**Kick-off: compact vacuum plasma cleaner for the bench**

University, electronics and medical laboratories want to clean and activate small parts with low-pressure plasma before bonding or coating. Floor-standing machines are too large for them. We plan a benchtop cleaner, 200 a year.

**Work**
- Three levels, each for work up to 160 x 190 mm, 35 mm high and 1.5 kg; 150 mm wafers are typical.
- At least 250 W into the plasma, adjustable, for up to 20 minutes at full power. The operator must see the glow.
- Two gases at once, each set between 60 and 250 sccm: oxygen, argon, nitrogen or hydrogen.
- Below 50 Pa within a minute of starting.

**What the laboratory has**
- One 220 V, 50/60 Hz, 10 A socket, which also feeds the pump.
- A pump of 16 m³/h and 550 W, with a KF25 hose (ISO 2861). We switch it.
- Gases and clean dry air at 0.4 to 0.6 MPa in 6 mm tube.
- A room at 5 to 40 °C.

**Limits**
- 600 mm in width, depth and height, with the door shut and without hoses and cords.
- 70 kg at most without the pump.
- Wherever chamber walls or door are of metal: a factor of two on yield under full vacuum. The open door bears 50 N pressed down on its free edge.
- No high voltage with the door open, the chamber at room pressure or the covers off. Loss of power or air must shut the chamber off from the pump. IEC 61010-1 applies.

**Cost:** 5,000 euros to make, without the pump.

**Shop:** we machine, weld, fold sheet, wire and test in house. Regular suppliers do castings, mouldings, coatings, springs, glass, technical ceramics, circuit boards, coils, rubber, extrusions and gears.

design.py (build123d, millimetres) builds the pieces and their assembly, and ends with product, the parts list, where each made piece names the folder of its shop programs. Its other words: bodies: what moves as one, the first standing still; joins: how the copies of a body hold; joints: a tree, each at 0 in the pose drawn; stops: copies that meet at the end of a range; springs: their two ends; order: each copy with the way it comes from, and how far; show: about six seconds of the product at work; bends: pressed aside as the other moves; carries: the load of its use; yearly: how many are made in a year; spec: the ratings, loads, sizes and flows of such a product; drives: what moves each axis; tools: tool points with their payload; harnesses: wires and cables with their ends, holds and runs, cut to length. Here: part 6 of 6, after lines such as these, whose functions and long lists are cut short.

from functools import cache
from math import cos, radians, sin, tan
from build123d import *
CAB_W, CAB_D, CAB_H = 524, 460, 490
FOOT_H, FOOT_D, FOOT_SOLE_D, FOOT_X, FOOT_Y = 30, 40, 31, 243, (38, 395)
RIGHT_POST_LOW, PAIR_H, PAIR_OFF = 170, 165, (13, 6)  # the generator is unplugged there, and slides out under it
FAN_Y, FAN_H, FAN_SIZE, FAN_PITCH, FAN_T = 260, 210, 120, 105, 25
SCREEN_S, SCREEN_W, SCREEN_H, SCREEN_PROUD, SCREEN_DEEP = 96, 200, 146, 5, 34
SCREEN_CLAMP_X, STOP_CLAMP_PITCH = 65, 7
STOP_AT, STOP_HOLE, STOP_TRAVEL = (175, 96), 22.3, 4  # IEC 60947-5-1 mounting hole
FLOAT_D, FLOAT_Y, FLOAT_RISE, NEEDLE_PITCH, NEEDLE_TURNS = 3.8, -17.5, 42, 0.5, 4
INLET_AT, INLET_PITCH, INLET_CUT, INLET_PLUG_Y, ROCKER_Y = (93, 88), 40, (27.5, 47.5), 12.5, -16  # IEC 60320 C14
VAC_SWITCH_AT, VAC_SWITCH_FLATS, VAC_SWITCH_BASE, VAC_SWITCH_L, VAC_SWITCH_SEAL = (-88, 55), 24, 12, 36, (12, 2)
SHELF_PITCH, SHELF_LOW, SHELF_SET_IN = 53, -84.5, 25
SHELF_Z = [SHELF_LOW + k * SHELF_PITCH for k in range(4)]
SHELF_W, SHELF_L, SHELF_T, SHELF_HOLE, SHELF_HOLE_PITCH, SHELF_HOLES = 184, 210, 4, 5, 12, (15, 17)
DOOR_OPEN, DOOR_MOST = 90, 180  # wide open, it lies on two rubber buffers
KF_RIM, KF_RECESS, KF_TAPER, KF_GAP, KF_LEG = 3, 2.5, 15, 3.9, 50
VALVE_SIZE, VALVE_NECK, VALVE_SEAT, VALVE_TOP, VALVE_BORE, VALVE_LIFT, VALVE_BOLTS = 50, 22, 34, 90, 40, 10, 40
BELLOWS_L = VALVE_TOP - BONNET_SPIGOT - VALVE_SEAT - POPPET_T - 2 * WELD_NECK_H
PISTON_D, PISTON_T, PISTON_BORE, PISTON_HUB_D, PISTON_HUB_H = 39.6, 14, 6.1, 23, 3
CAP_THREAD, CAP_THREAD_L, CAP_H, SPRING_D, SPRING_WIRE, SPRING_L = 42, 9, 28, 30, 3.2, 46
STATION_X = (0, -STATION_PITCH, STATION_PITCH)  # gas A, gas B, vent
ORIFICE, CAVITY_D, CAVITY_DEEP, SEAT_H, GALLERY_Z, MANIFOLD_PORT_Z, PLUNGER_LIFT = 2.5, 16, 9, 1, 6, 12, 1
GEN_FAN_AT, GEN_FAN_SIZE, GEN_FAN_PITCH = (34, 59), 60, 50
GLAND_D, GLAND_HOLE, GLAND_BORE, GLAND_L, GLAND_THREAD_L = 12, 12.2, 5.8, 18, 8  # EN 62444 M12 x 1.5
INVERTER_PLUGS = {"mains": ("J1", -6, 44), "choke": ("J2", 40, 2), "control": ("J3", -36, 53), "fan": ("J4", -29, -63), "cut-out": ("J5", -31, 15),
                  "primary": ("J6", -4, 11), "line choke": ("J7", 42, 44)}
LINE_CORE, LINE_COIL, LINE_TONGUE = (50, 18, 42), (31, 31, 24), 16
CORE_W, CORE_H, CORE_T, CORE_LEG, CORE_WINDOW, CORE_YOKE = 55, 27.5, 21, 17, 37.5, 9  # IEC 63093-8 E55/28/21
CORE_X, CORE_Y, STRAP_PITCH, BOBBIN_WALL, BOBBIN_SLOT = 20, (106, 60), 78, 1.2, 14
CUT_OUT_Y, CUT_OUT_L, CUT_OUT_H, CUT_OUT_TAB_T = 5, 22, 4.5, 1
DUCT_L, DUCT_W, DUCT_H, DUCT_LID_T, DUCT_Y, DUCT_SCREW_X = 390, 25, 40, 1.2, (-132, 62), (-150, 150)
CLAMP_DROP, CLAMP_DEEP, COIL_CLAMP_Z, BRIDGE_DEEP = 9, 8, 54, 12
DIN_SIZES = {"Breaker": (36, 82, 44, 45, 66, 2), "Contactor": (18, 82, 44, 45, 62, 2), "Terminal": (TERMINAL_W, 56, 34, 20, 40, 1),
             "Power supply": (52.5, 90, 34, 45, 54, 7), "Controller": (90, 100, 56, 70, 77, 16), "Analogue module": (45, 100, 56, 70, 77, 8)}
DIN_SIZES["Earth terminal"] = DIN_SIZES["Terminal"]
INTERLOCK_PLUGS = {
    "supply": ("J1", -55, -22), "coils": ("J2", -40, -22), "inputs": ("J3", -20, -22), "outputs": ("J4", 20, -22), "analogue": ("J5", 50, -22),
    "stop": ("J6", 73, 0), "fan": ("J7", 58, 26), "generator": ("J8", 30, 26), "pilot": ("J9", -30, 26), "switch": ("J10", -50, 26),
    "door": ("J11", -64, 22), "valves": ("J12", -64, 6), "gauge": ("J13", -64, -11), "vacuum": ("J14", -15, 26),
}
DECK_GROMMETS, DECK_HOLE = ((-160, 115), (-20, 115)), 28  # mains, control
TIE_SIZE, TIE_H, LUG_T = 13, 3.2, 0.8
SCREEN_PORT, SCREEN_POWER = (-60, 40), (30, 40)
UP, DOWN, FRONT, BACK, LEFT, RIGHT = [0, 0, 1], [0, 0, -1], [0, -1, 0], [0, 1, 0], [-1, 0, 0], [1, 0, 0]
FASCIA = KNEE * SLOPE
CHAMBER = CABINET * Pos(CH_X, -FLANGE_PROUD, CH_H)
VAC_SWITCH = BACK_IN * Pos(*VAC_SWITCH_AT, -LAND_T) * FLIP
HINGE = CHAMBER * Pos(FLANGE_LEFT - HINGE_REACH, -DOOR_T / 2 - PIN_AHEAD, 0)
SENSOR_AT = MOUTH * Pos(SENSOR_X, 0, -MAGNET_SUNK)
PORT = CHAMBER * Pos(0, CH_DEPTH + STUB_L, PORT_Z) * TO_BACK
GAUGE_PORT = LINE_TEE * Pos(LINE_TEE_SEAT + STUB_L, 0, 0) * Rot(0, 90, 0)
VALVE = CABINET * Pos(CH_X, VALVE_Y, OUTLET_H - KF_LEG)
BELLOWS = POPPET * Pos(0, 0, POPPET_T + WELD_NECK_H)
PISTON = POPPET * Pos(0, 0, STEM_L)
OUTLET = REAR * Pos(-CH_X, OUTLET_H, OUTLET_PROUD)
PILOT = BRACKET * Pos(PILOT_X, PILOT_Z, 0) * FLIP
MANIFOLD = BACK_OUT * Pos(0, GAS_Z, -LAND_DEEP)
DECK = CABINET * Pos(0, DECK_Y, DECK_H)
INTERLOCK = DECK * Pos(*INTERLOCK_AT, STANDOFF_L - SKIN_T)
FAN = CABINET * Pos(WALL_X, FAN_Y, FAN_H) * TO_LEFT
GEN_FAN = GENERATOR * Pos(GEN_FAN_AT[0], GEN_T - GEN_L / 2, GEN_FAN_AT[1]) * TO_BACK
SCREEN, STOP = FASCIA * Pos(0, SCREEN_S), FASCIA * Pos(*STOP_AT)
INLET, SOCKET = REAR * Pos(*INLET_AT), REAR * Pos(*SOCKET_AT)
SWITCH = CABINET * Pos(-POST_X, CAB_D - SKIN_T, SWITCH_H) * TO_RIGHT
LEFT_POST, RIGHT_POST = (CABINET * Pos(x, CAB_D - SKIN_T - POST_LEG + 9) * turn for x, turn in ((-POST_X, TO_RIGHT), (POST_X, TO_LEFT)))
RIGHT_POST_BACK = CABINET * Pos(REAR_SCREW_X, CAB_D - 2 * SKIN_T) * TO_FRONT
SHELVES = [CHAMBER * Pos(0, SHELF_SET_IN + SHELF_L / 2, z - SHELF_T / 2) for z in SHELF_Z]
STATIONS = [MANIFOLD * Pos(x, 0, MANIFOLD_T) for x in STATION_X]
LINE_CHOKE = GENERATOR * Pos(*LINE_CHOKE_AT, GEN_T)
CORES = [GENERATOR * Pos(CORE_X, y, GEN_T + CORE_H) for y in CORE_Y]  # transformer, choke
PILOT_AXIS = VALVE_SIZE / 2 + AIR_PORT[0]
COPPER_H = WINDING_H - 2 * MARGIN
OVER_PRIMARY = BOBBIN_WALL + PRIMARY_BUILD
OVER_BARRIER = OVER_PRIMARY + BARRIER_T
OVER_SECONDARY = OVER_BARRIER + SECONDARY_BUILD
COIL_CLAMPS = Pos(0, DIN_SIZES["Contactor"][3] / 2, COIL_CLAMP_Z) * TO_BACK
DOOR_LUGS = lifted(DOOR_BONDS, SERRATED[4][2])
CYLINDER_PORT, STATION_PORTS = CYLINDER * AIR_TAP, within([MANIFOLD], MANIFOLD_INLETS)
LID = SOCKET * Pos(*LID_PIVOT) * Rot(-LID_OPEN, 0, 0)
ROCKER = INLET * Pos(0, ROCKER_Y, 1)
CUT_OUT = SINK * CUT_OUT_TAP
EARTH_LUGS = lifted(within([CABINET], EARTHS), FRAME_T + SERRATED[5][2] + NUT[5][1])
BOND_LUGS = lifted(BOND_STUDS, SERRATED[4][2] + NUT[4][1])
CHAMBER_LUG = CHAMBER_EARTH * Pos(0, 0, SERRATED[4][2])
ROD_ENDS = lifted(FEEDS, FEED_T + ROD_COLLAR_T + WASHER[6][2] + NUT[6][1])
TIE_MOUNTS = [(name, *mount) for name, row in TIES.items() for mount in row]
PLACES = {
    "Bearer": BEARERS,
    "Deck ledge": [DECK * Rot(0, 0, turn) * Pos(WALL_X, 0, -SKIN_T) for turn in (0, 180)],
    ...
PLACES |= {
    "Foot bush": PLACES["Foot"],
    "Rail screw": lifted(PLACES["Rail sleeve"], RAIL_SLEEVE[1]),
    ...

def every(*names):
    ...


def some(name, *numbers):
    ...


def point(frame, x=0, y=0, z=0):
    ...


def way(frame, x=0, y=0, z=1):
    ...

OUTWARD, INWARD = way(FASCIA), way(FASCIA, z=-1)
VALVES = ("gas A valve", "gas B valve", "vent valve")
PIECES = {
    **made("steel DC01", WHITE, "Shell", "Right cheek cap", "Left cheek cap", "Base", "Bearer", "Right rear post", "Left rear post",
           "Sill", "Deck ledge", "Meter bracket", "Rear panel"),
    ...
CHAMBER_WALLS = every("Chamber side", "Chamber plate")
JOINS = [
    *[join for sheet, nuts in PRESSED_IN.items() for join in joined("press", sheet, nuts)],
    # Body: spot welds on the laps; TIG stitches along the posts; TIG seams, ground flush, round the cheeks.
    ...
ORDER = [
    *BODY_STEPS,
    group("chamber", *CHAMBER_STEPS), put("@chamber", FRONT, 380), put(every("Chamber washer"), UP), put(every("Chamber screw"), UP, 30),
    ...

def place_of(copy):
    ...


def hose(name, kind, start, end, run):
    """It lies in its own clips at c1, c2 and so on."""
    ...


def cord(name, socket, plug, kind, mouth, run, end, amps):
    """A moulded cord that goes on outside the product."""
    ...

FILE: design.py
def harness(name, after, ends, runs, across=0, holds=None, **conductors):
    """Its bundle is so far across, and is tied at t1, t2 and so on to its own mounts."""
    ties = {}
    for copy, (owner, _, place, along) in zip(every("Tie mount"), TIE_MOUNTS):
        if owner == name:
            ties[f"t{len(ties) + 1}"] = {"tie": copy, "at": point(place, z=TIE_H + across / 2), "along": along}
    return {"name": name, "after": after, "ends": ends, "holds": ties | (holds or {}), "runs": runs, **conductors}


def end_on(copy, by, at, out, **more):
    return {"on": copy, "by": by, "at": at, "out": out, **more}


MARKED = {"keyed": "marker sleeve with the socket's number"}


def interlock_plug(name):
    return {"board": "Interlock board-1", "ref": INTERLOCK_PLUGS[name][0], **MARKED}


def inverter_plug(name):
    return {"board": "Inverter board-1", "ref": INVERTER_PLUGS[name][0], **MARKED}


def clamps(copy, side, first=1, count=None):
    """Ferrules in neighbouring clamps of a unit on the rail, at its front (-1) or rear (1)."""
    width, length, shoulder, _, _, poles = DIN_SIZES[copy.rpartition("-")[0]]
    x = (first - 1 + (count or poles) / 2) * width / poles - width / 2
    return end_on(copy, "ferrule", point(place_of(copy), x, side * length / 2, shoulder - CLAMP_DROP), [0, side, 0], row=RIGHT, pitch=width / poles)


def coil_clamps(copy):
    return clamps(copy, 1) | {"at": point(place_of(copy) * COIL_CLAMPS)}


def lug(copy, d, seat, out):
    return end_on(copy, f"ring M{d}", point(seat), out, row=way(seat))


def earth_lug(k, out):
    return lug(f"Earth stud-{k}", 5, EARTH_LUGS[k - 1], out)


def bond_lug(copy, k, out):
    return lug(copy, 4, BOND_LUGS[k], out)


def winding_leads(copy, core, side, inner, outer):
    return end_on(copy, "lead", point(core, 0, side * (CORE_T + inner + outer) / 2, COPPER_H / 2), UP, row=RIGHT, pitch=BOBBIN_SLOT / 2)


def in_gland(k):
    return {"gland": {"by": f"Tray gland-{k}", "at": point(PLACES["Tray gland"][k - 1], z=(GLAND_L - GLAND_THREAD_L) / 2), "along": BACK}}


def fork(at, along):
    return {"at": at, "along": along}


def duct(side, x, lane, off=0):
    """A point so high in the front (-1) or rear (1) duct, or just off one of its walls."""
    return point(DECK, x, DUCT_Y[side > 0] + off * (DUCT_W / 2 + 6), lane)


def through(side, lane, x_in, x_out, off_out):
    """From the rail into a duct by one slot, and out by another."""
    return [duct(side, x_in, lane, -side), duct(side, x_in, lane), duct(side, x_out, lane), duct(side, x_out, lane, off_out)]


def dressed(*stations):
    """A run that is bent by hand along its points, and cut to that length."""
    return {"via": [item for station in stations for item in ([station, 0] if isinstance(station, str) else [station])][:-1], "dressed": True}


def ducted(side, *via):
    return dressed(*via) | {"in": f"Wire duct-{1 + (side > 0)}"}


def wires(start, end, size, amps, *cores, first=1):
    """Pin for pin from one end to another; each core is its net and its colour."""
    return [[core.split()[0], f"{start}.{first + k}", f"{end}.{k + 1}", f"{size} {core.split()[1]}", amps] for k, core in enumerate(cores)]


def cable(kind, d, start, end, amps, *cores):
    """Each core is its net, its two pins and its colour."""
    return [{"kind": kind, "d": d, "from": start, "to": end, "cores": [[*core.split(), amps] for core in cores]}]


def control_cable(start, end):
    return cable("5x0.25 screened grey cable", 5.7, start, end, 0.15, "+24V 1 1 brown", "GND 2 2 white", "ENABLE 3 3 green", "SET 4 4 yellow", "CURRENT 5 5 grey")


def mains_link(name, unit, side, slot, lane, k, size, amps):
    """Live and neutral between a unit and the first (1) or second (2) of the bridged terminals."""
    way_out = through(side, lane, slot, (-90, -75)[k - 1], -side)
    ends = {"unit": clamps(unit, side, 1, 2), "L": clamps(f"Terminal-{k}", side), "N": clamps(f"Terminal-{k + 2}", side)}
    return harness(name, ON_DECK, ends, [ducted(side, "unit", *way_out[:-1], "fork"), ["fork", 52, "L"], ["fork", 52, "N"]],
                   holds={"fork": fork(way_out[-1], [0, -side, 0])},
                   wires=wires("unit", "L", size, amps, "L brown") + wires("unit", "N", size, amps, "N blue", first=2))


def board_link(name, unit, plug, route, size, amps, *cores):
    """From a unit's rear clamps through the duct, and over into a socket of the interlock board."""
    _, x, y = INTERLOCK_PLUGS[plug]
    arch = [point(INTERLOCK, x, y - back, 34) for back in (14, 0)]
    return harness(name, ON_DECK, {"unit": unit, "board": interlock_plug(plug)}, [dressed("unit", *through(1, *route, 1), *arch, "board")],
                   wires=wires("unit", "board", size, amps, *cores))


# Supplies and loads
#   220 V 9 A   wall > mains cord > inlet (fuse T10A, rocker) > filter > breaker C10 > bridged terminals
#     pump, 550 W outside   contactor 1 > pump feed > pump socket > pump cord
#     generator, 370 W      contactor 2 > generator feed > plug pair > inverter board (fuse 4 A) > line choke > rectifier and bridge > choke > primary;
#                           secondary > feedthrough rods: 350 to 600 V, 1 to 0.5 A, 40 kHz
#     24 V supply, 60 W     supply link
#   24 V 2.5 A  supply > interlock board (fuse 2.5 A) > PLC, analogue module, gauge, door sensor, cabinet fan (4 W)
#     touch panel (5 W)     power and RS-485 from the PLC's front clamps
#     contactor coils (2 x 2 W), gas and vent solenoids (3 x 5 W), pilot valve (3 W)   PLC outputs through the board's drivers, behind the stop chain
#     stop button (2 NC), panel switch, door sensor   the board's two relays, read by PLC inputs
#     vacuum switch         in series with the door's relay, ahead of contactor 2 and both gas solenoids
#     generator control     24 V for regulator and fan (2 W); the enable, through the heat sink's cut-out
#     analogue module       set point and current of the generator, and the gauge's signal, 0 to 10 V each
#   Earth       inlet > its own stud on the base; three more studs > deck terminals (> cover, pump socket, generator), rear panel, chamber (> door)
GAS_TUBE, AIR_TUBE = "white PTFE hose 6x4", "blue PU hose 6x4"
IN_GENERATOR, ON_CHAMBER, ON_DECK, IN_CABINET = "Strap screw-1", "Bond washer-7", "Board screw-5", "Switch screw-1"
DUCTS_SHUT = every("Tie mount")[-1]
CRIMPED_AFTER = {"fitted_in_place": True}
MAINS_PAIR = {"by": "Mini-Fit 3", "at": point(RIGHT_POST_BACK, 0, PAIR_H, PAIR_OFF[0]), "row": RIGHT}
CONTROL_PAIR = {"by": "Micro-Fit 2x3", "at": point(RIGHT_POST, 0, PAIR_H, PAIR_OFF[1]), "row": BACK}
EARTH_WIRE = "PE green-yellow"
SLEEVED = {"cover": "grey sleeve"}  # second insulation where 24 V shares a duct with mains
FILTER_TABS = [end_on(copy, "spade 6.3", point(place_of(copy)), way(place_of(copy)), row=BACK, pitch=14) for copy in every("Filter terminals")]
HARNESSES = [
    # Hoses and leads to the rear panel are long enough for it to lie flat on the bench while they are joined.
    hose("Gas A supply", GAS_TUBE, "Bulkhead-1", "Meter elbow-1",
         [380, [177, 402, 135], [185, 392, 210], [185, 365, 275], [150, 335, 255], [105, 305, 205], "c1", 66, "c2", 180, [105, 120, 195], [128, 70, 182]]),
    hose("Gas B supply", GAS_TUBE, "Keyed bulkhead-1", "Meter elbow-3",
         [360, [104, 402, 135], [98, 394, 205], [85, 378, 280], [82, 335, 275], [87, 300, 230], "c1", 66, "c2", 215, [120, 135, 215], [170, 105, 192], [186, 72, 178]]),
    hose("Gas A metered", GAS_TUBE, "Meter elbow-2", "Manifold elbow-1", [258, [105, 95, 270], [60, 120, 298], [0, 138, 296], "c1", 86]),
    hose("Gas B metered", GAS_TUBE, "Meter elbow-4", "Manifold elbow-2", [268, [160, 100, 270], [85, 140, 298], [35, 150, 296], "c1", 86]),
    hose("Air supply", AIR_TUBE, "Bulkhead-2", "Air fitting-3", [300, [37, 385, 100], [50, 345, 130], [65, 360, 180], [85, 415, 195], [108, 420, 230]]),
    hose("Pilot air", AIR_TUBE, "Air fitting-2", "Air fitting-1", [130, [32, 418, 218]]),

    # Mains and earth
    harness("Inlet", IN_CABINET,
            {"inlet": end_on("Mains inlet-1", "spade 6.3", point(INLET, z=-22), FRONT, row=DOWN, pitch=12), "filter": FILTER_TABS[0], "stud": earth_lug(2, BACK)},
            [["inlet", 210, [-105, 400, 125], [-120, 380, 150], [-95, 375, 160], [-82, 392, 120], [-88, 395, 80], "t1"],
             ["t1", 41, "filter"], dressed("t1", [-150, 378, 72], [-195, 355, 55], "stud")], 6.3,
            wires=wires("inlet", "filter", "1.5 mm2", 9, "L brown", "N blue") + wires("inlet", "stud", "1.5 mm2", 0, EARTH_WIRE, first=3)),
    harness("Mains feed", IN_CABINET,
            {"filter": FILTER_TABS[1], "stud": earth_lug(1, BACK), "breaker": clamps("Breaker-1", 1), "earth": clamps("Earth terminal-1", 1)},
            [dressed("filter", [-254, 395, 84], "t1"), dressed("stud", [-235, 350, 45], [-253, 380, 100], "t1"),
             dressed("t1", "t2", [-250, 393, 285], [-163, 357, 295], [-160, 355, 348], duct(1, -165, 22, 1), "fork"),
             dressed("fork", duct(1, -165, 22, -1), "breaker"), ducted(1, "fork", duct(1, -150, 7), duct(1, -80, 7), duct(1, -60, 14), duct(1, -60, 14, -1), "earth")],
            6.3, {"fork": fork(duct(1, -165, 22), FRONT)},
            wires=wires("filter", "breaker", "1.5 mm2", 9, "L brown", "N blue") + wires("stud", "earth", "1.5 mm2", 0, EARTH_WIRE)),
    mains_link("Breaker link", "Breaker-1", -1, -165, 30, 1, "1.5 mm2", 9),
    mains_link("Supply link", "Power supply-1", -1, -30, 30, 2, "1.0 mm2", 0.5),
    mains_link("Pump link", "Contactor-1", 1, -135, 15, 1, "1.5 mm2", 4),
    mains_link("Generator link", "Contactor-2", 1, -120, 23, 2, "1.0 mm2", 3),
    harness("Pump feed", IN_CABINET,
            {"contactor": clamps("Contactor-1", -1), "earth": clamps("Earth terminal-1", -1),
             "socket": end_on("Pump socket-1", "ferrule", point(SOCKET, z=-24), FRONT, row=RIGHT, pitch=10)},
            [dressed("contactor", duct(-1, -135, 16, 1), duct(-1, -135, 16), "fork"), ducted(-1, "earth", duct(-1, -75, 16, 1), duct(-1, -75, 16), "fork"),
             dressed("fork", duct(-1, -215, 16), "t1"),
             dressed("t1", "t2", "t3", [-212, 412, 331], [-194, 424, 305], "t4", "t5"),
             ["t5", 230, [-200, 425, 168], [-225, 390, 180], [-215, 362, 150], [-180, 375, 118], "socket"]],
            6.3, {"fork": fork(duct(-1, -150, 16), LEFT)},
            wires=wires("contactor", "socket", "1.5 mm2", 4, "PUMP_L brown", "PUMP_N blue") + wires("socket", "earth", "1.5 mm2", 0, EARTH_WIRE, first=3)),
    # The generator's mains and control part at two plug pairs under the right post, so that it slides out.
    harness("Generator feed", IN_CABINET,
            {"contactor": clamps("Contactor-2", -1), "earth": clamps("Earth terminal-2", -1), "plug": MAINS_PAIR | {"out": UP, "mates": "Generator mains tail.plug"}},
            [ducted(-1, "contactor", duct(-1, -120, 23, 1), duct(-1, -120, 23), "fork"), dressed("earth", duct(-1, -60, 19, 1), duct(-1, -60, 19), "fork"),
             ducted(-1, "fork", duct(-1, 0, 12), duct(-1, 215, 12), "t1"),
             dressed("t1", "t2", "t3", [215, 416, 331], [215, 430, 295], [214, 451, 265], "t4", "plug")],
            5.4, {"fork": fork(duct(-1, -35, 20), RIGHT)},
            wires=wires("plug", "contactor", "1.0 mm2", 3, "GEN_L brown", "GEN_N blue") + wires("plug", "earth", "1.0 mm2", 0, EARTH_WIRE, first=3)),

    harness("Generator mains tail", IN_GENERATOR,
            {"plug": MAINS_PAIR | {"out": DOWN, "mates": "Generator feed.plug"} | CRIMPED_AFTER, "board": inverter_plug("mains"), "stud": bond_lug("Tray stud-1", 2, BACK)},
            [dressed("plug", [213, 443, 160], [205, 425, 142], [161, 418, 138], "gland", "inside"),
             dressed("inside", [161, 250, 125], "board"), dressed("inside", [145, 320, 125], [134, 322, 75], "stud")],
            5.4, {"inside": fork([161, 345, 138], FRONT), **in_gland(3)},
            wires=wires("plug", "board", "1.0 mm2", 3, "GEN_L brown", "GEN_N blue") + wires("plug", "stud", "1.0 mm2", 0, EARTH_WIRE, first=3)),
    harness("Rear panel bond", IN_CABINET, {"stud": earth_lug(3, BACK), "panel": bond_lug("Rear earth stud-1", 1, RIGHT)},
            [dressed("stud", [-165, 348, 42], [-80, 362, 68], "t1"), ["t1", 190, [-62, 425, 70], [-25, 432, 75], [-30, 449, 88], [-85, 450, 86], "panel"]], 3,
            wires=wires("stud", "panel", "1.5 mm2", 0, EARTH_WIRE)),
    harness("Chamber bond", ON_CHAMBER,
            {"stud": earth_lug(4, FRONT), "chamber": lug("Chamber back-1", 4, CHAMBER_LUG, DOWN)},
            [["stud", 92, [-125, 285, 55], "chamber"]], wires=wires("stud", "chamber", "2.5 mm2", 0, EARTH_WIRE)),
    harness("Door bond", "Door bond washer-1", {"bar": lug("Hinge bar-1", 4, DOOR_LUGS[0], UP), "door": lug("Door-1", 4, DOOR_LUGS[1], DOWN)},
            [["bar", 90, "door"]], wires=wires("bar", "door", "1.5 mm2 flex", 0, EARTH_WIRE)),
    harness("Cover bond", IN_CABINET, {"earth": clamps("Earth terminal-2", 1), "cover": bond_lug("Cover earth stud-1", 0, DOWN)},
            [dressed("earth", duct(1, -45, 22, -1), duct(1, -45, 22, 1), [-115, 332, 335], "t1"),
             dressed("t1", [-125, 385, 342], [-190, 438, 350], "t2", [-182, 441, 410], [-182, 441, 448], "t3"),
             ["t3", 110, [-180, 425, 490], [-160, 435, 465], "cover"]], 3,
            wires=wires("earth", "cover", "1.5 mm2", 0, EARTH_WIRE)),

    # Generator
    harness("Primary", IN_GENERATOR,
            {"board": inverter_plug("primary") | CRIMPED_AFTER, "coil": winding_leads("Primary winding-1", CORES[0], -1, BOBBIN_WALL, OVER_PRIMARY)},
            [{"via": ["board", 110, [175, 245, 128], "t1", 58, [200, 325, 132], "coil"], "cover": "twisted"}], 5,
            wires=wires("board", "coil", "1.0 mm2 silicone", 5.7, "RETURN black", "TAP yellow")),
    harness("Choke", IN_GENERATOR,
            {"board": inverter_plug("choke") | CRIMPED_AFTER, "coil": winding_leads("Choke winding-1", CORES[1], -1, BOBBIN_WALL, OVER_PRIMARY)},
            [{"via": ["board", 115, [205, 240, 130], "coil"], "cover": "twisted"}], wires=wires("board", "coil", "1.0 mm2 silicone", 5.7, "TANK yellow", "MID red")),
    harness("Line choke", IN_GENERATOR,
            {"board": inverter_plug("line choke") | CRIMPED_AFTER,
             "coil": end_on("Line choke coil-1", "lead", point(LINE_CHOKE, 0, (LINE_CORE[1] + LINE_COIL[1]) / 4, (LINE_CORE[2] + LINE_COIL[2]) / 2), UP, row=RIGHT, pitch=6)},
            [dressed("board", [209, 249, 125], [195, 225, 148], [172, 160, 148], [151, 132, 135], "coil") | SLEEVED],
            wires=wires("board", "coil", "0.75 mm2", 2.4, "LIMITED brown", "AC brown")),
    harness("Output", IN_GENERATOR,
            {"secondary": winding_leads("Secondary winding-1", CORES[0], 1, OVER_BARRIER, OVER_SECONDARY), "stud": bond_lug("Tray stud-2", 3, RIGHT),
             "hot": lug("Feedthrough rod-2", 6, ROD_ENDS[1], DOWN) | {"after": ON_CHAMBER},
             "cold": lug("Feedthrough rod-1", 6, ROD_ENDS[0], UP) | {"after": ON_CHAMBER}},
            [dressed("secondary", [201, 366, 130], [165, 350, 129], [137, 336, 110], "inside"), dressed("stud", [152, 340, 70], [146, 336, 100], "inside"),
             dressed("inside", "gland", [136, 422, 106], [90, 420, 72], "t1", [80, 310, 72], [66, 286, 90], "t2"),
             dressed("t2", [62, 285, 138], [29, 300, 146], "hot"), dressed("t2", [62, 284, 215], "t3", [-85, 300, 216], "cold")],
            5.4, {"inside": fork([137, 360, 108], BACK), **in_gland(1)},
            wires=[[net, start, end, f"1.0 mm2 silicone 3000 V {colour}", 1] for net, start, end, colour in (
                ("HOT", "secondary.1", "hot.1", "red"), ("PE", "secondary.2", "stud.1", "black"), ("PE", "stud.1", "cold.1", "black"))]),
    harness("Generator control", IN_CABINET, {"plug": CONTROL_PAIR | {"out": UP, "mates": "Generator control tail.plug"}, "board": interlock_plug("generator")},
            [dressed("plug", "t1"), ["t1", 95, "t2"], dressed("t2", [203, 409, 402], [143, 385, 402], "board")], 5.7, cables=control_cable("board", "plug")),
    harness("Generator control tail", IN_GENERATOR,
            {"inverter": inverter_plug("control") | CRIMPED_AFTER, "plug": CONTROL_PAIR | {"out": DOWN, "mates": "Generator control.plug"}},
            [["inverter", 115, [132, 270, 140], "t1", 78, "gland", 125, [160, 440, 142], "plug"]], 5.7, in_gland(2), cables=control_cable("plug", "inverter")),
    harness("Generator fan", IN_GENERATOR,
            {"board": inverter_plug("fan"), "fan": end_on("Generator fan-1", "lead", point(GEN_FAN, GEN_FAN_SIZE / 2, -5, 12), LEFT, pitch=3)},
            [dressed("board", [139, 143, 114], [165, 141, 118], [179, 120, 119], "fan")], wires=wires("board", "fan", "AWG24", 0.09, "+24V red", "GND black")),
    harness("Thermal cut-out", IN_GENERATOR,
            {"board": inverter_plug("cut-out"), "switch": end_on("Thermal cut-out-1", "lead", point(CUT_OUT, 0, -CUT_OUT_L, CUT_OUT_H / 2), FRONT, row=RIGHT, pitch=3)},
            [dressed("board", [137, 215, 125], [170, 182, 139], [215, 168, 139], "switch") | SLEEVED],
            wires=wires("board", "switch", "AWG24 PTFE", 0.01, "ENABLE white", "COOL white")),

    # 24 V and signals
    board_link("24 V", clamps("Power supply-1", 1, 6, 2), "supply", (14, 0, 60), "0.75 mm2", 2, "24V_IN red", "GND black"),
    board_link("PLC inputs", clamps("Controller-1", 1, 1, 8), "inputs", (22, 45, 90), "AWG24", 0.4,
               "+24V red", "GND black", *[f"{net}_SENSE white" for net in ("STOP_2", "GUARD", "SAFE", "DOOR", "CLOSED", "ARMED")]),
    board_link("PLC outputs", clamps("Controller-1", 1, 9, 8), "outputs", (26, 105, 135), "AWG24", 0.01,
               *[f"{load}_ON violet" for load in ("GAS_A", "GAS_B", "VENT", "PILOT", "PUMP", "GENERATOR", "RESET")], "RUN violet"),
    board_link("Analogue", clamps("Analogue module-1", 1, 2, 6), "analogue", (28, 150, 165), "AWG24", 0.1,
               "+24V red", "GND black", "PRESSURE grey", "CURRENT grey", "SET yellow", "GND black"),
    harness("Contactor coils", ON_DECK, {"board": interlock_plug("coils"), "pump": coil_clamps("Contactor-1"), "generator": coil_clamps("Contactor-2")},
            [ducted(1, "board", duct(1, 75, 31, 1), duct(1, 75, 31), "fork") | SLEEVED,
             dressed("fork", duct(1, -150, 31), duct(1, -150, 31, -1), [-138, 255, 386], "pump") | SLEEVED,
             dressed("fork", duct(1, -105, 31), duct(1, -105, 31, -1), [-112, 255, 386], "generator") | SLEEVED],
            holds={"fork": fork(duct(1, -95, 31), LEFT)},
            wires=wires("board", "pump", "AWG22", 0.09, "SAFE red", "PUMP violet")
            + wires("board", "generator", "AWG22", 0.09, "ARMED orange", "GENERATOR violet", first=3)),
    harness("Solenoids", IN_CABINET,
            {"board": interlock_plug("valves"), "vacuum": interlock_plug("vacuum"),
             "switch": end_on("Vacuum switch head-1", "spade 4.8", point(VAC_SWITCH, z=VAC_SWITCH_L), BACK, row=UP, pitch=10),
             **{end: end_on(copy, "lead", point(place, 0, -13, 35), BACK, pitch=3) for end, copy, place in zip(("a", "b", "vent"), every("Solenoid"), STATIONS)}},
            [dressed("board", [48, 366, 360], "top"), dressed("vacuum", [98, 382, 360], [72, 360, 370], [45, 357, 368], "top"),
             dressed("top", [-18, 357, 355], point(DECK, *DECK_GROMMETS[1]), "fork"),
             ["fork", 55, "a"], ["fork", 60, "b"], ["fork", 75, "vent"], ["fork", 150, [-70, 370, 238], "switch"]],
            holds={"top": fork([12, 360, 358], LEFT), "fork": fork([-22, 364, 292], DOWN)},
            wires=[wire for k, (end, *cores) in enumerate((("a", "ARMED orange", "GAS_A black"), ("b", "ARMED orange", "GAS_B black"), ("vent", "SAFE red", "VENT black")))
                   for wire in wires("board", end, "AWG24", 0.21, *cores, first=2 * k + 1)]
            + wires("vacuum", "switch", "AWG24", 0.5, "CLOSED orange", "ARMED orange")),
    harness("Pilot valve", IN_CABINET, {"board": interlock_plug("pilot"), "coil": end_on("Pilot valve-1", "lead", point(PILOT, -10, 42, PILOT_AXIS), UP, row=BACK, pitch=3)},
            [["board", 55, "coil"]], wires=wires("board", "coil", "AWG24", 0.13, "SAFE red", "PILOT black")),
    harness("Cabinet fan", IN_CABINET, {"board": interlock_plug("fan"), "fan": end_on("Cabinet fan-1", "lead", point(FAN, -FAN_SIZE / 2, 40, 12), BACK, pitch=3)},
            [["board", 58, "t1", 135, [215, 385, 280], "fan"]], 2.8, wires=wires("board", "fan", "AWG24", 0.17, "+24V red", "GND black")),
    harness("Stop button", IN_CABINET,
            {"board": interlock_plug("stop"), "stop": end_on("Stop contacts-1", "ferrule", point(STOP, z=-54), INWARD, row=RIGHT, pitch=STOP_CLAMP_PITCH)},
            [["stop", 145, [150, 135, 380], [175, 130, 345], "t1"], dressed("t1", [183, 180, 338], [181, 235, 338], "t2"),
             dressed("t2", duct(1, 180, 16, -1), duct(1, 180, 16, 1), [186, 350, 362], "board")], 3.7,
            wires=wires("board", "stop", "AWG22", 1, "+24V red", "STOP_1 orange", "+24V red", "STOP_2 orange")),
    harness("Panel switch", IN_CABINET,
            {"board": interlock_plug("switch"), "switch": end_on("Panel switch-1", "spade 4.8", point(SWITCH, -25, 0, 5), FRONT, row=UP, pitch=12)},
            [["switch", 130, [-192, 395, 390], "t1", 100, "t2", 90, "t3", 75, [50, 394, 358], "board"]], 3.1,
            wires=wires("board", "switch", "AWG22", 0.03, "STOP_1 orange", "GUARD orange")),
    harness("Door sensor", IN_CABINET, {"board": interlock_plug("door"), "sensor": end_on("Door sensor-1", "mould", point(SENSOR_AT, z=-45), BACK)},
            [["sensor", 105, "t1", 125, "t2", 112, "t3", 69, "t4", 140, [0, 358, 304], [-15, 361, 324], [-5, 370, 342], "t5", 125, [34, 368, 365], [48, 372, 392], "board"]], 4,
            cables=cable("3x0.25 black cable", 4, "board", "sensor", 0.03, "+24V 1 1 brown", "GND 2 2 blue", "DOOR 3 3 black")),
    harness("Gauge", IN_CABINET, {"board": interlock_plug("gauge"), "gauge": end_on("Vacuum gauge-1", "M12 4", point(GAUGE_PORT, z=KF_GAP + 88), LEFT, row=UP)},
            [["gauge", 125, "t1", 145, [-235, 328, 292], "t2", 95, "t3", 285, [-50, 342, 292], [-23, 349, 324], [15, 349, 392], "board"]], 4.6,
            cables=cable("4x0.14 screened grey cable", 4.6, "board", "gauge", 0.05, "+24V 1 1 brown", "GND 2 3 blue", "PRESSURE 3 4 black", "GND 4 2 white")),
    harness("Screen power", DUCTS_SHUT,
            {"plc": clamps("Controller-1", -1, 15, 2),
             "screen": end_on("Touch panel-1", "pluggable 5.08 2", point(SCREEN, *SCREEN_POWER, -SCREEN_DEEP), INWARD, row=RIGHT)},
            [["plc", 55, "t1", 145, [45, 130, 390], [32, 148, 415], "screen"]], 3.4, wires=wires("plc", "screen", "0.5 mm2", 0.21, "+24V red", "GND black")),
    harness("Screen data", DUCTS_SHUT,
            {"plc": clamps("Controller-1", -1, 1, 3),
             "screen": end_on("Touch panel-1", "D-sub 9", point(SCREEN, *SCREEN_PORT, -SCREEN_DEEP), INWARD, row=way(FASCIA, 0, 1, 0), exit=LEFT)},
            [["plc", 128, [25, 108, 376], "t1", 148, [-115, 110, 405], "screen"]], 5,
            cables=cable("3x0.25 screened twisted grey cable", 5, "plc", "screen", 0.01, "RS485_B 1 1 white", "RS485_A 2 2 brown", "RS485_GND 3 5 green")),
    cord("Mains cord", "Mains inlet-1", "Mains plug-1", "C13", INLET * Pos(0, INLET_PLUG_Y, 55),
         [282, [-68, 562, 112], [-35, 595, 43], [5, 628, 15]], [55, 690, 4], 9),
    cord("Pump cord", "Pump socket-1", "Pump plug-1", "mould", SOCKET * Pos(0, -52, 14) * Rot(90, 0, 0),
         [258, [-186, 488, 24], [-175, 530, 5], [-151, 590, 4]], [-137, 690, 4], 4),
]


def joint(name, kind, frame, axis, span=None, **more):
    return {"name": name, "type": kind, "on": "frame", "moves": name, "at": point(frame), "axis": axis, **({"range": span} if span else {}), **more}


product = {
    "name": "Benchtop vacuum plasma cleaner, 300 W",
    "yearly": 200,
    "pieces": PIECES,
    "bodies": {
        "frame": ["Base-1"],
        "door": ["Door-1", "Door gasket-1", "Window-1", "Window seal-1", "Window cushion-1", "Window ring-1",
                 *every("Ring screw", "Hinge arm", "Arm washer", "Arm screw", "Hinge pin", "Hinge clip", "Door magnet pot", "Door magnet"),
                 *some("Magnet screw", 3, 4), "Door bond washer-2", "Door bond screw-2"],
        **{f"shelf {k}": [f"Shelf-{k}"] for k in (1, 2, 3, 4)},
        "isolation valve": ["Valve poppet-1", "Poppet seal-1", "Seal retainer-1", "Retainer screw-1",
                            "Valve piston-1", "Hub seal-1", "Piston seal-1", "Guide ring-1", "Piston washer-1", "Piston nut-1"],
        **{name: [plunger] for name, plunger in zip(VALVES, every("Plunger"))},
        **{f"needle {gas}": [f"Meter knob-{k}", f"Knob cap-{k}"] for k, gas in ((1, "A"), (2, "B"))},
        **{f"float {gas}": [f"Meter float-{k}"] for k, gas in ((1, "A"), (2, "B"))},
        "stop button": ["Stop button-1"],
        "mains switch": ["Mains rocker-1"],
        "socket lid": ["Socket lid-1"],
        "cabinet fan": ["Cabinet fan rotor-1"],
        "generator fan": ["Generator fan rotor-1"],
    },
    "joins": JOINS,
    "joints": [
        joint("door", "hinge", HINGE, UP, [DOOR_OPEN - DOOR_MOST, DOOR_OPEN], holds_by="hand"),
        *[joint(f"shelf {k + 1}", "slide", place, FRONT, [0, SHELF_SET_IN + SHELF_L], comes_out=True) for k, place in enumerate(SHELVES)],
        joint("isolation valve", "slide", PISTON, UP, [0, VALVE_LIFT]),
        *[joint(name, "slide", place, BACK, [0, PLUNGER_LIFT]) for name, place in zip(VALVES, STATIONS)],  # each has its own spring and FKM tip
        *[joint(f"needle {gas}", "screw", PLACES["Meter knob"][k - 1], FRONT, [0, 360 * NEEDLE_TURNS], pitch=NEEDLE_PITCH,
                holds_by=[f"Flowmeter-{k}", f"Meter knob-{k}"]) for k, gas in ((1, "A"), (2, "B"))],
        *[joint(f"float {gas}", "slide", place, UP, [0, FLOAT_RISE], holds_by="load") for gas, place in zip("AB", PLACES["Meter float"])],
        joint("stop button", "slide", STOP, INWARD, [0, STOP_TRAVEL], holds_by=["Stop body-1", "Stop button-1"]),  # a twist frees it
        joint("mains switch", "hinge", ROCKER, DOWN, [0, 20], holds_by=["Mains inlet-1", "Mains rocker-1"]),
        joint("socket lid", "hinge", LID, RIGHT, [0, 70], holds_by="hand"),  # its own spring lays it on the plug, and shuts it once that is out
        joint("cabinet fan", "hinge", FAN, LEFT),
        joint("generator fan", "hinge", GEN_FAN, BACK),
    ],
    "stops": [
        {"joint": "door", "at": DOOR_OPEN, "between": ["Door-1", "Chamber flange-1"]},
        {"joint": "door", "at": DOOR_OPEN - DOOR_MOST, "between": ["Door-1", "Door buffer-1"]},
        *[{"joint": f"shelf {k}", "at": 0, "between": [f"Shelf-{k}", f"Shelf stop-{k}"]} for k in (1, 2, 3, 4)],
        {"joint": "isolation valve", "at": 0, "between": ["Valve poppet-1", "Valve body-1"]},
        {"joint": "isolation valve", "at": VALVE_LIFT, "between": ["Valve poppet-1", "Valve cap-1"]},
        *[{"joint": name, "at": at, "between": [f"Plunger-{k}", other]} for k, name in enumerate(VALVES, 1)
          for at, other in ((0, "Manifold-1"), (PLUNGER_LIFT, f"Solenoid-{k}"))],
        *[{"joint": f"float {gas}", "at": at, "between": [f"Meter float-{k}", f"Flowmeter-{k}"]} for k, gas in ((1, "A"), (2, "B")) for at in (0, FLOAT_RISE)],
        {"joint": "stop button", "at": STOP_TRAVEL, "between": ["Stop button-1", "Stop body-1"]},
    ],
    "bends": [[f"Contact spring-{k}", f"Shelf-{k}"] for k in (1, 2, 3, 4)],
    "springs": [
        {"copy": "Valve spring-1", "from": ["isolation valve", point(PISTON, z=PISTON_T)], "to": ["frame", point(PISTON, z=PISTON_T + SPRING_L)]},
        {"copy": "Valve bellows-1", "from": ["isolation valve", point(BELLOWS)], "to": ["frame", point(BELLOWS, z=BELLOWS_L)]},
    ],
    "drives": [
        # 0.4 and 0.6 MPa on the piston's ring of 40 and 10
        {"joint": "isolation valve", "by": ["Valve cylinder-1", "Valve piston-1"], "rated": 470, "peak": 700, "speed": 50},
        *[{"joint": name, "by": [f"Solenoid-{k}", f"Plunger-{k}"], "rated": 8, "peak": 12, "speed": 50} for k, name in enumerate(VALVES, 1)],
        {"joint": "cabinet fan", "by": ["Cabinet fan-1", "Cabinet fan rotor-1"], "rated": 0.008, "peak": 0.016, "speed": 15000},
        {"joint": "generator fan", "by": ["Generator fan-1", "Generator fan rotor-1"], "rated": 0.002, "peak": 0.004, "speed": 24000},
    ],
    "tools": [{"on": f"Shelf-{k + 1}", "at": point(CHAMBER, 0, SHELF_SET_IN + SHELF_L / 2, SHELF_Z[k] + SHELF_T / 2), "payload_kg": 2} for k in range(3)],
    "carries": [{"on": [f"Shelf-{k}"], "newtons": 20} for k in (1, 2, 3)],
    "harnesses": HARNESSES,
    "order": ORDER,
    "show": [
        {"move": {"shelf 1": 150, "shelf 2": 100, "shelf 3": 50}, "seconds": 0.7},
        {"move": {"shelf 1": 0, "shelf 2": 0, "shelf 3": 0}, "seconds": 0.7},
        {"move": {"door": DOOR_OPEN}, "seconds": 1.1},
        {"move": {"isolation valve": VALVE_LIFT}, "seconds": 0.4},
        {"move": {"gas A valve": PLUNGER_LIFT, "gas B valve": PLUNGER_LIFT, "needle A": 720, "needle B": 360, "float A": 28, "float B": 14}, "seconds": 0.8},
        {"light": True, "move": {"cabinet fan": 1440, "generator fan": 1440}, "seconds": 1, "steady": True},
        {"move": {"gas A valve": 0, "gas B valve": 0, "float A": 0, "float B": 0, "isolation valve": 0}, "seconds": 0.4},
        {"move": {"vent valve": PLUNGER_LIFT}, "seconds": 0.3},
        {"move": {"door": 0}, "seconds": 1.1},
    ],
    "spec": {
        "grams": 55000,
        "size": [CAB_W, None, FOOT_H + CAB_H],
        "volts": 220,
        "watts": 300,  # into the plasma; the mains give 430, and 980 with the pump
        "mbar": 0.1,  # with the gases shut off; it works at 0.3 to 1 mbar, on 50 to 250 sccm
        "vacuum": ["Chamber flange-1", *CHAMBER_WALLS, "Chamber back-1", "Door-1", "Window-1", "Line tee-1", "Valve body-1"],
        "loads": [{"in": "Chamber back-1", "bar": -1}, {"in": "Valve cylinder-1", "bar": 6}, {"in": "Manifold-1", "bar": 6}],
        "wetted": [*every("Shelf", "Bus bar", "Gas arm"), "Gas tee-1", "Tee pad-1", "Gas feed tube-1", "Baffle-1", "Manifold-1"],
        "meets": ["O2 plasma", "Ar plasma", "N2", "H2"],
        "flows": [
            {"of": "vacuum", "bar": -1, "in": point(PORT, z=-5), "out": point(OUTLET, z=-5), "bore": 16,
             "open": {"isolation valve": VALVE_LIFT}, "shut": {"isolation valve": 0}},
            *[{"of": gas, "bar": bar, "in": point(inlet, z=-8), "out": point(MANIFOLD, x, 0, -2), "bore": 1, "open": {name: PLUNGER_LIFT}, "shut": {name: 0}}
              for name, inlet, (gas, bar, x) in zip(VALVES, STATION_PORTS, (("oxygen", 6, 0), ("argon", 6, 0), ("air", 1, STATION_X[2])))],
        ],
        "mates": [
            ["Outlet stub-1", "KF25 flange", point(OUTLET), BACK],
            ["KF25 stub-1", "KF25 flange", point(PORT), BACK],
            ["Valve body-1", "KF25 flange", point(VALVE), DOWN],
            ["KF16 stub-1", "KF16 flange", point(GAUGE_PORT), LEFT],
        ],
    },
}
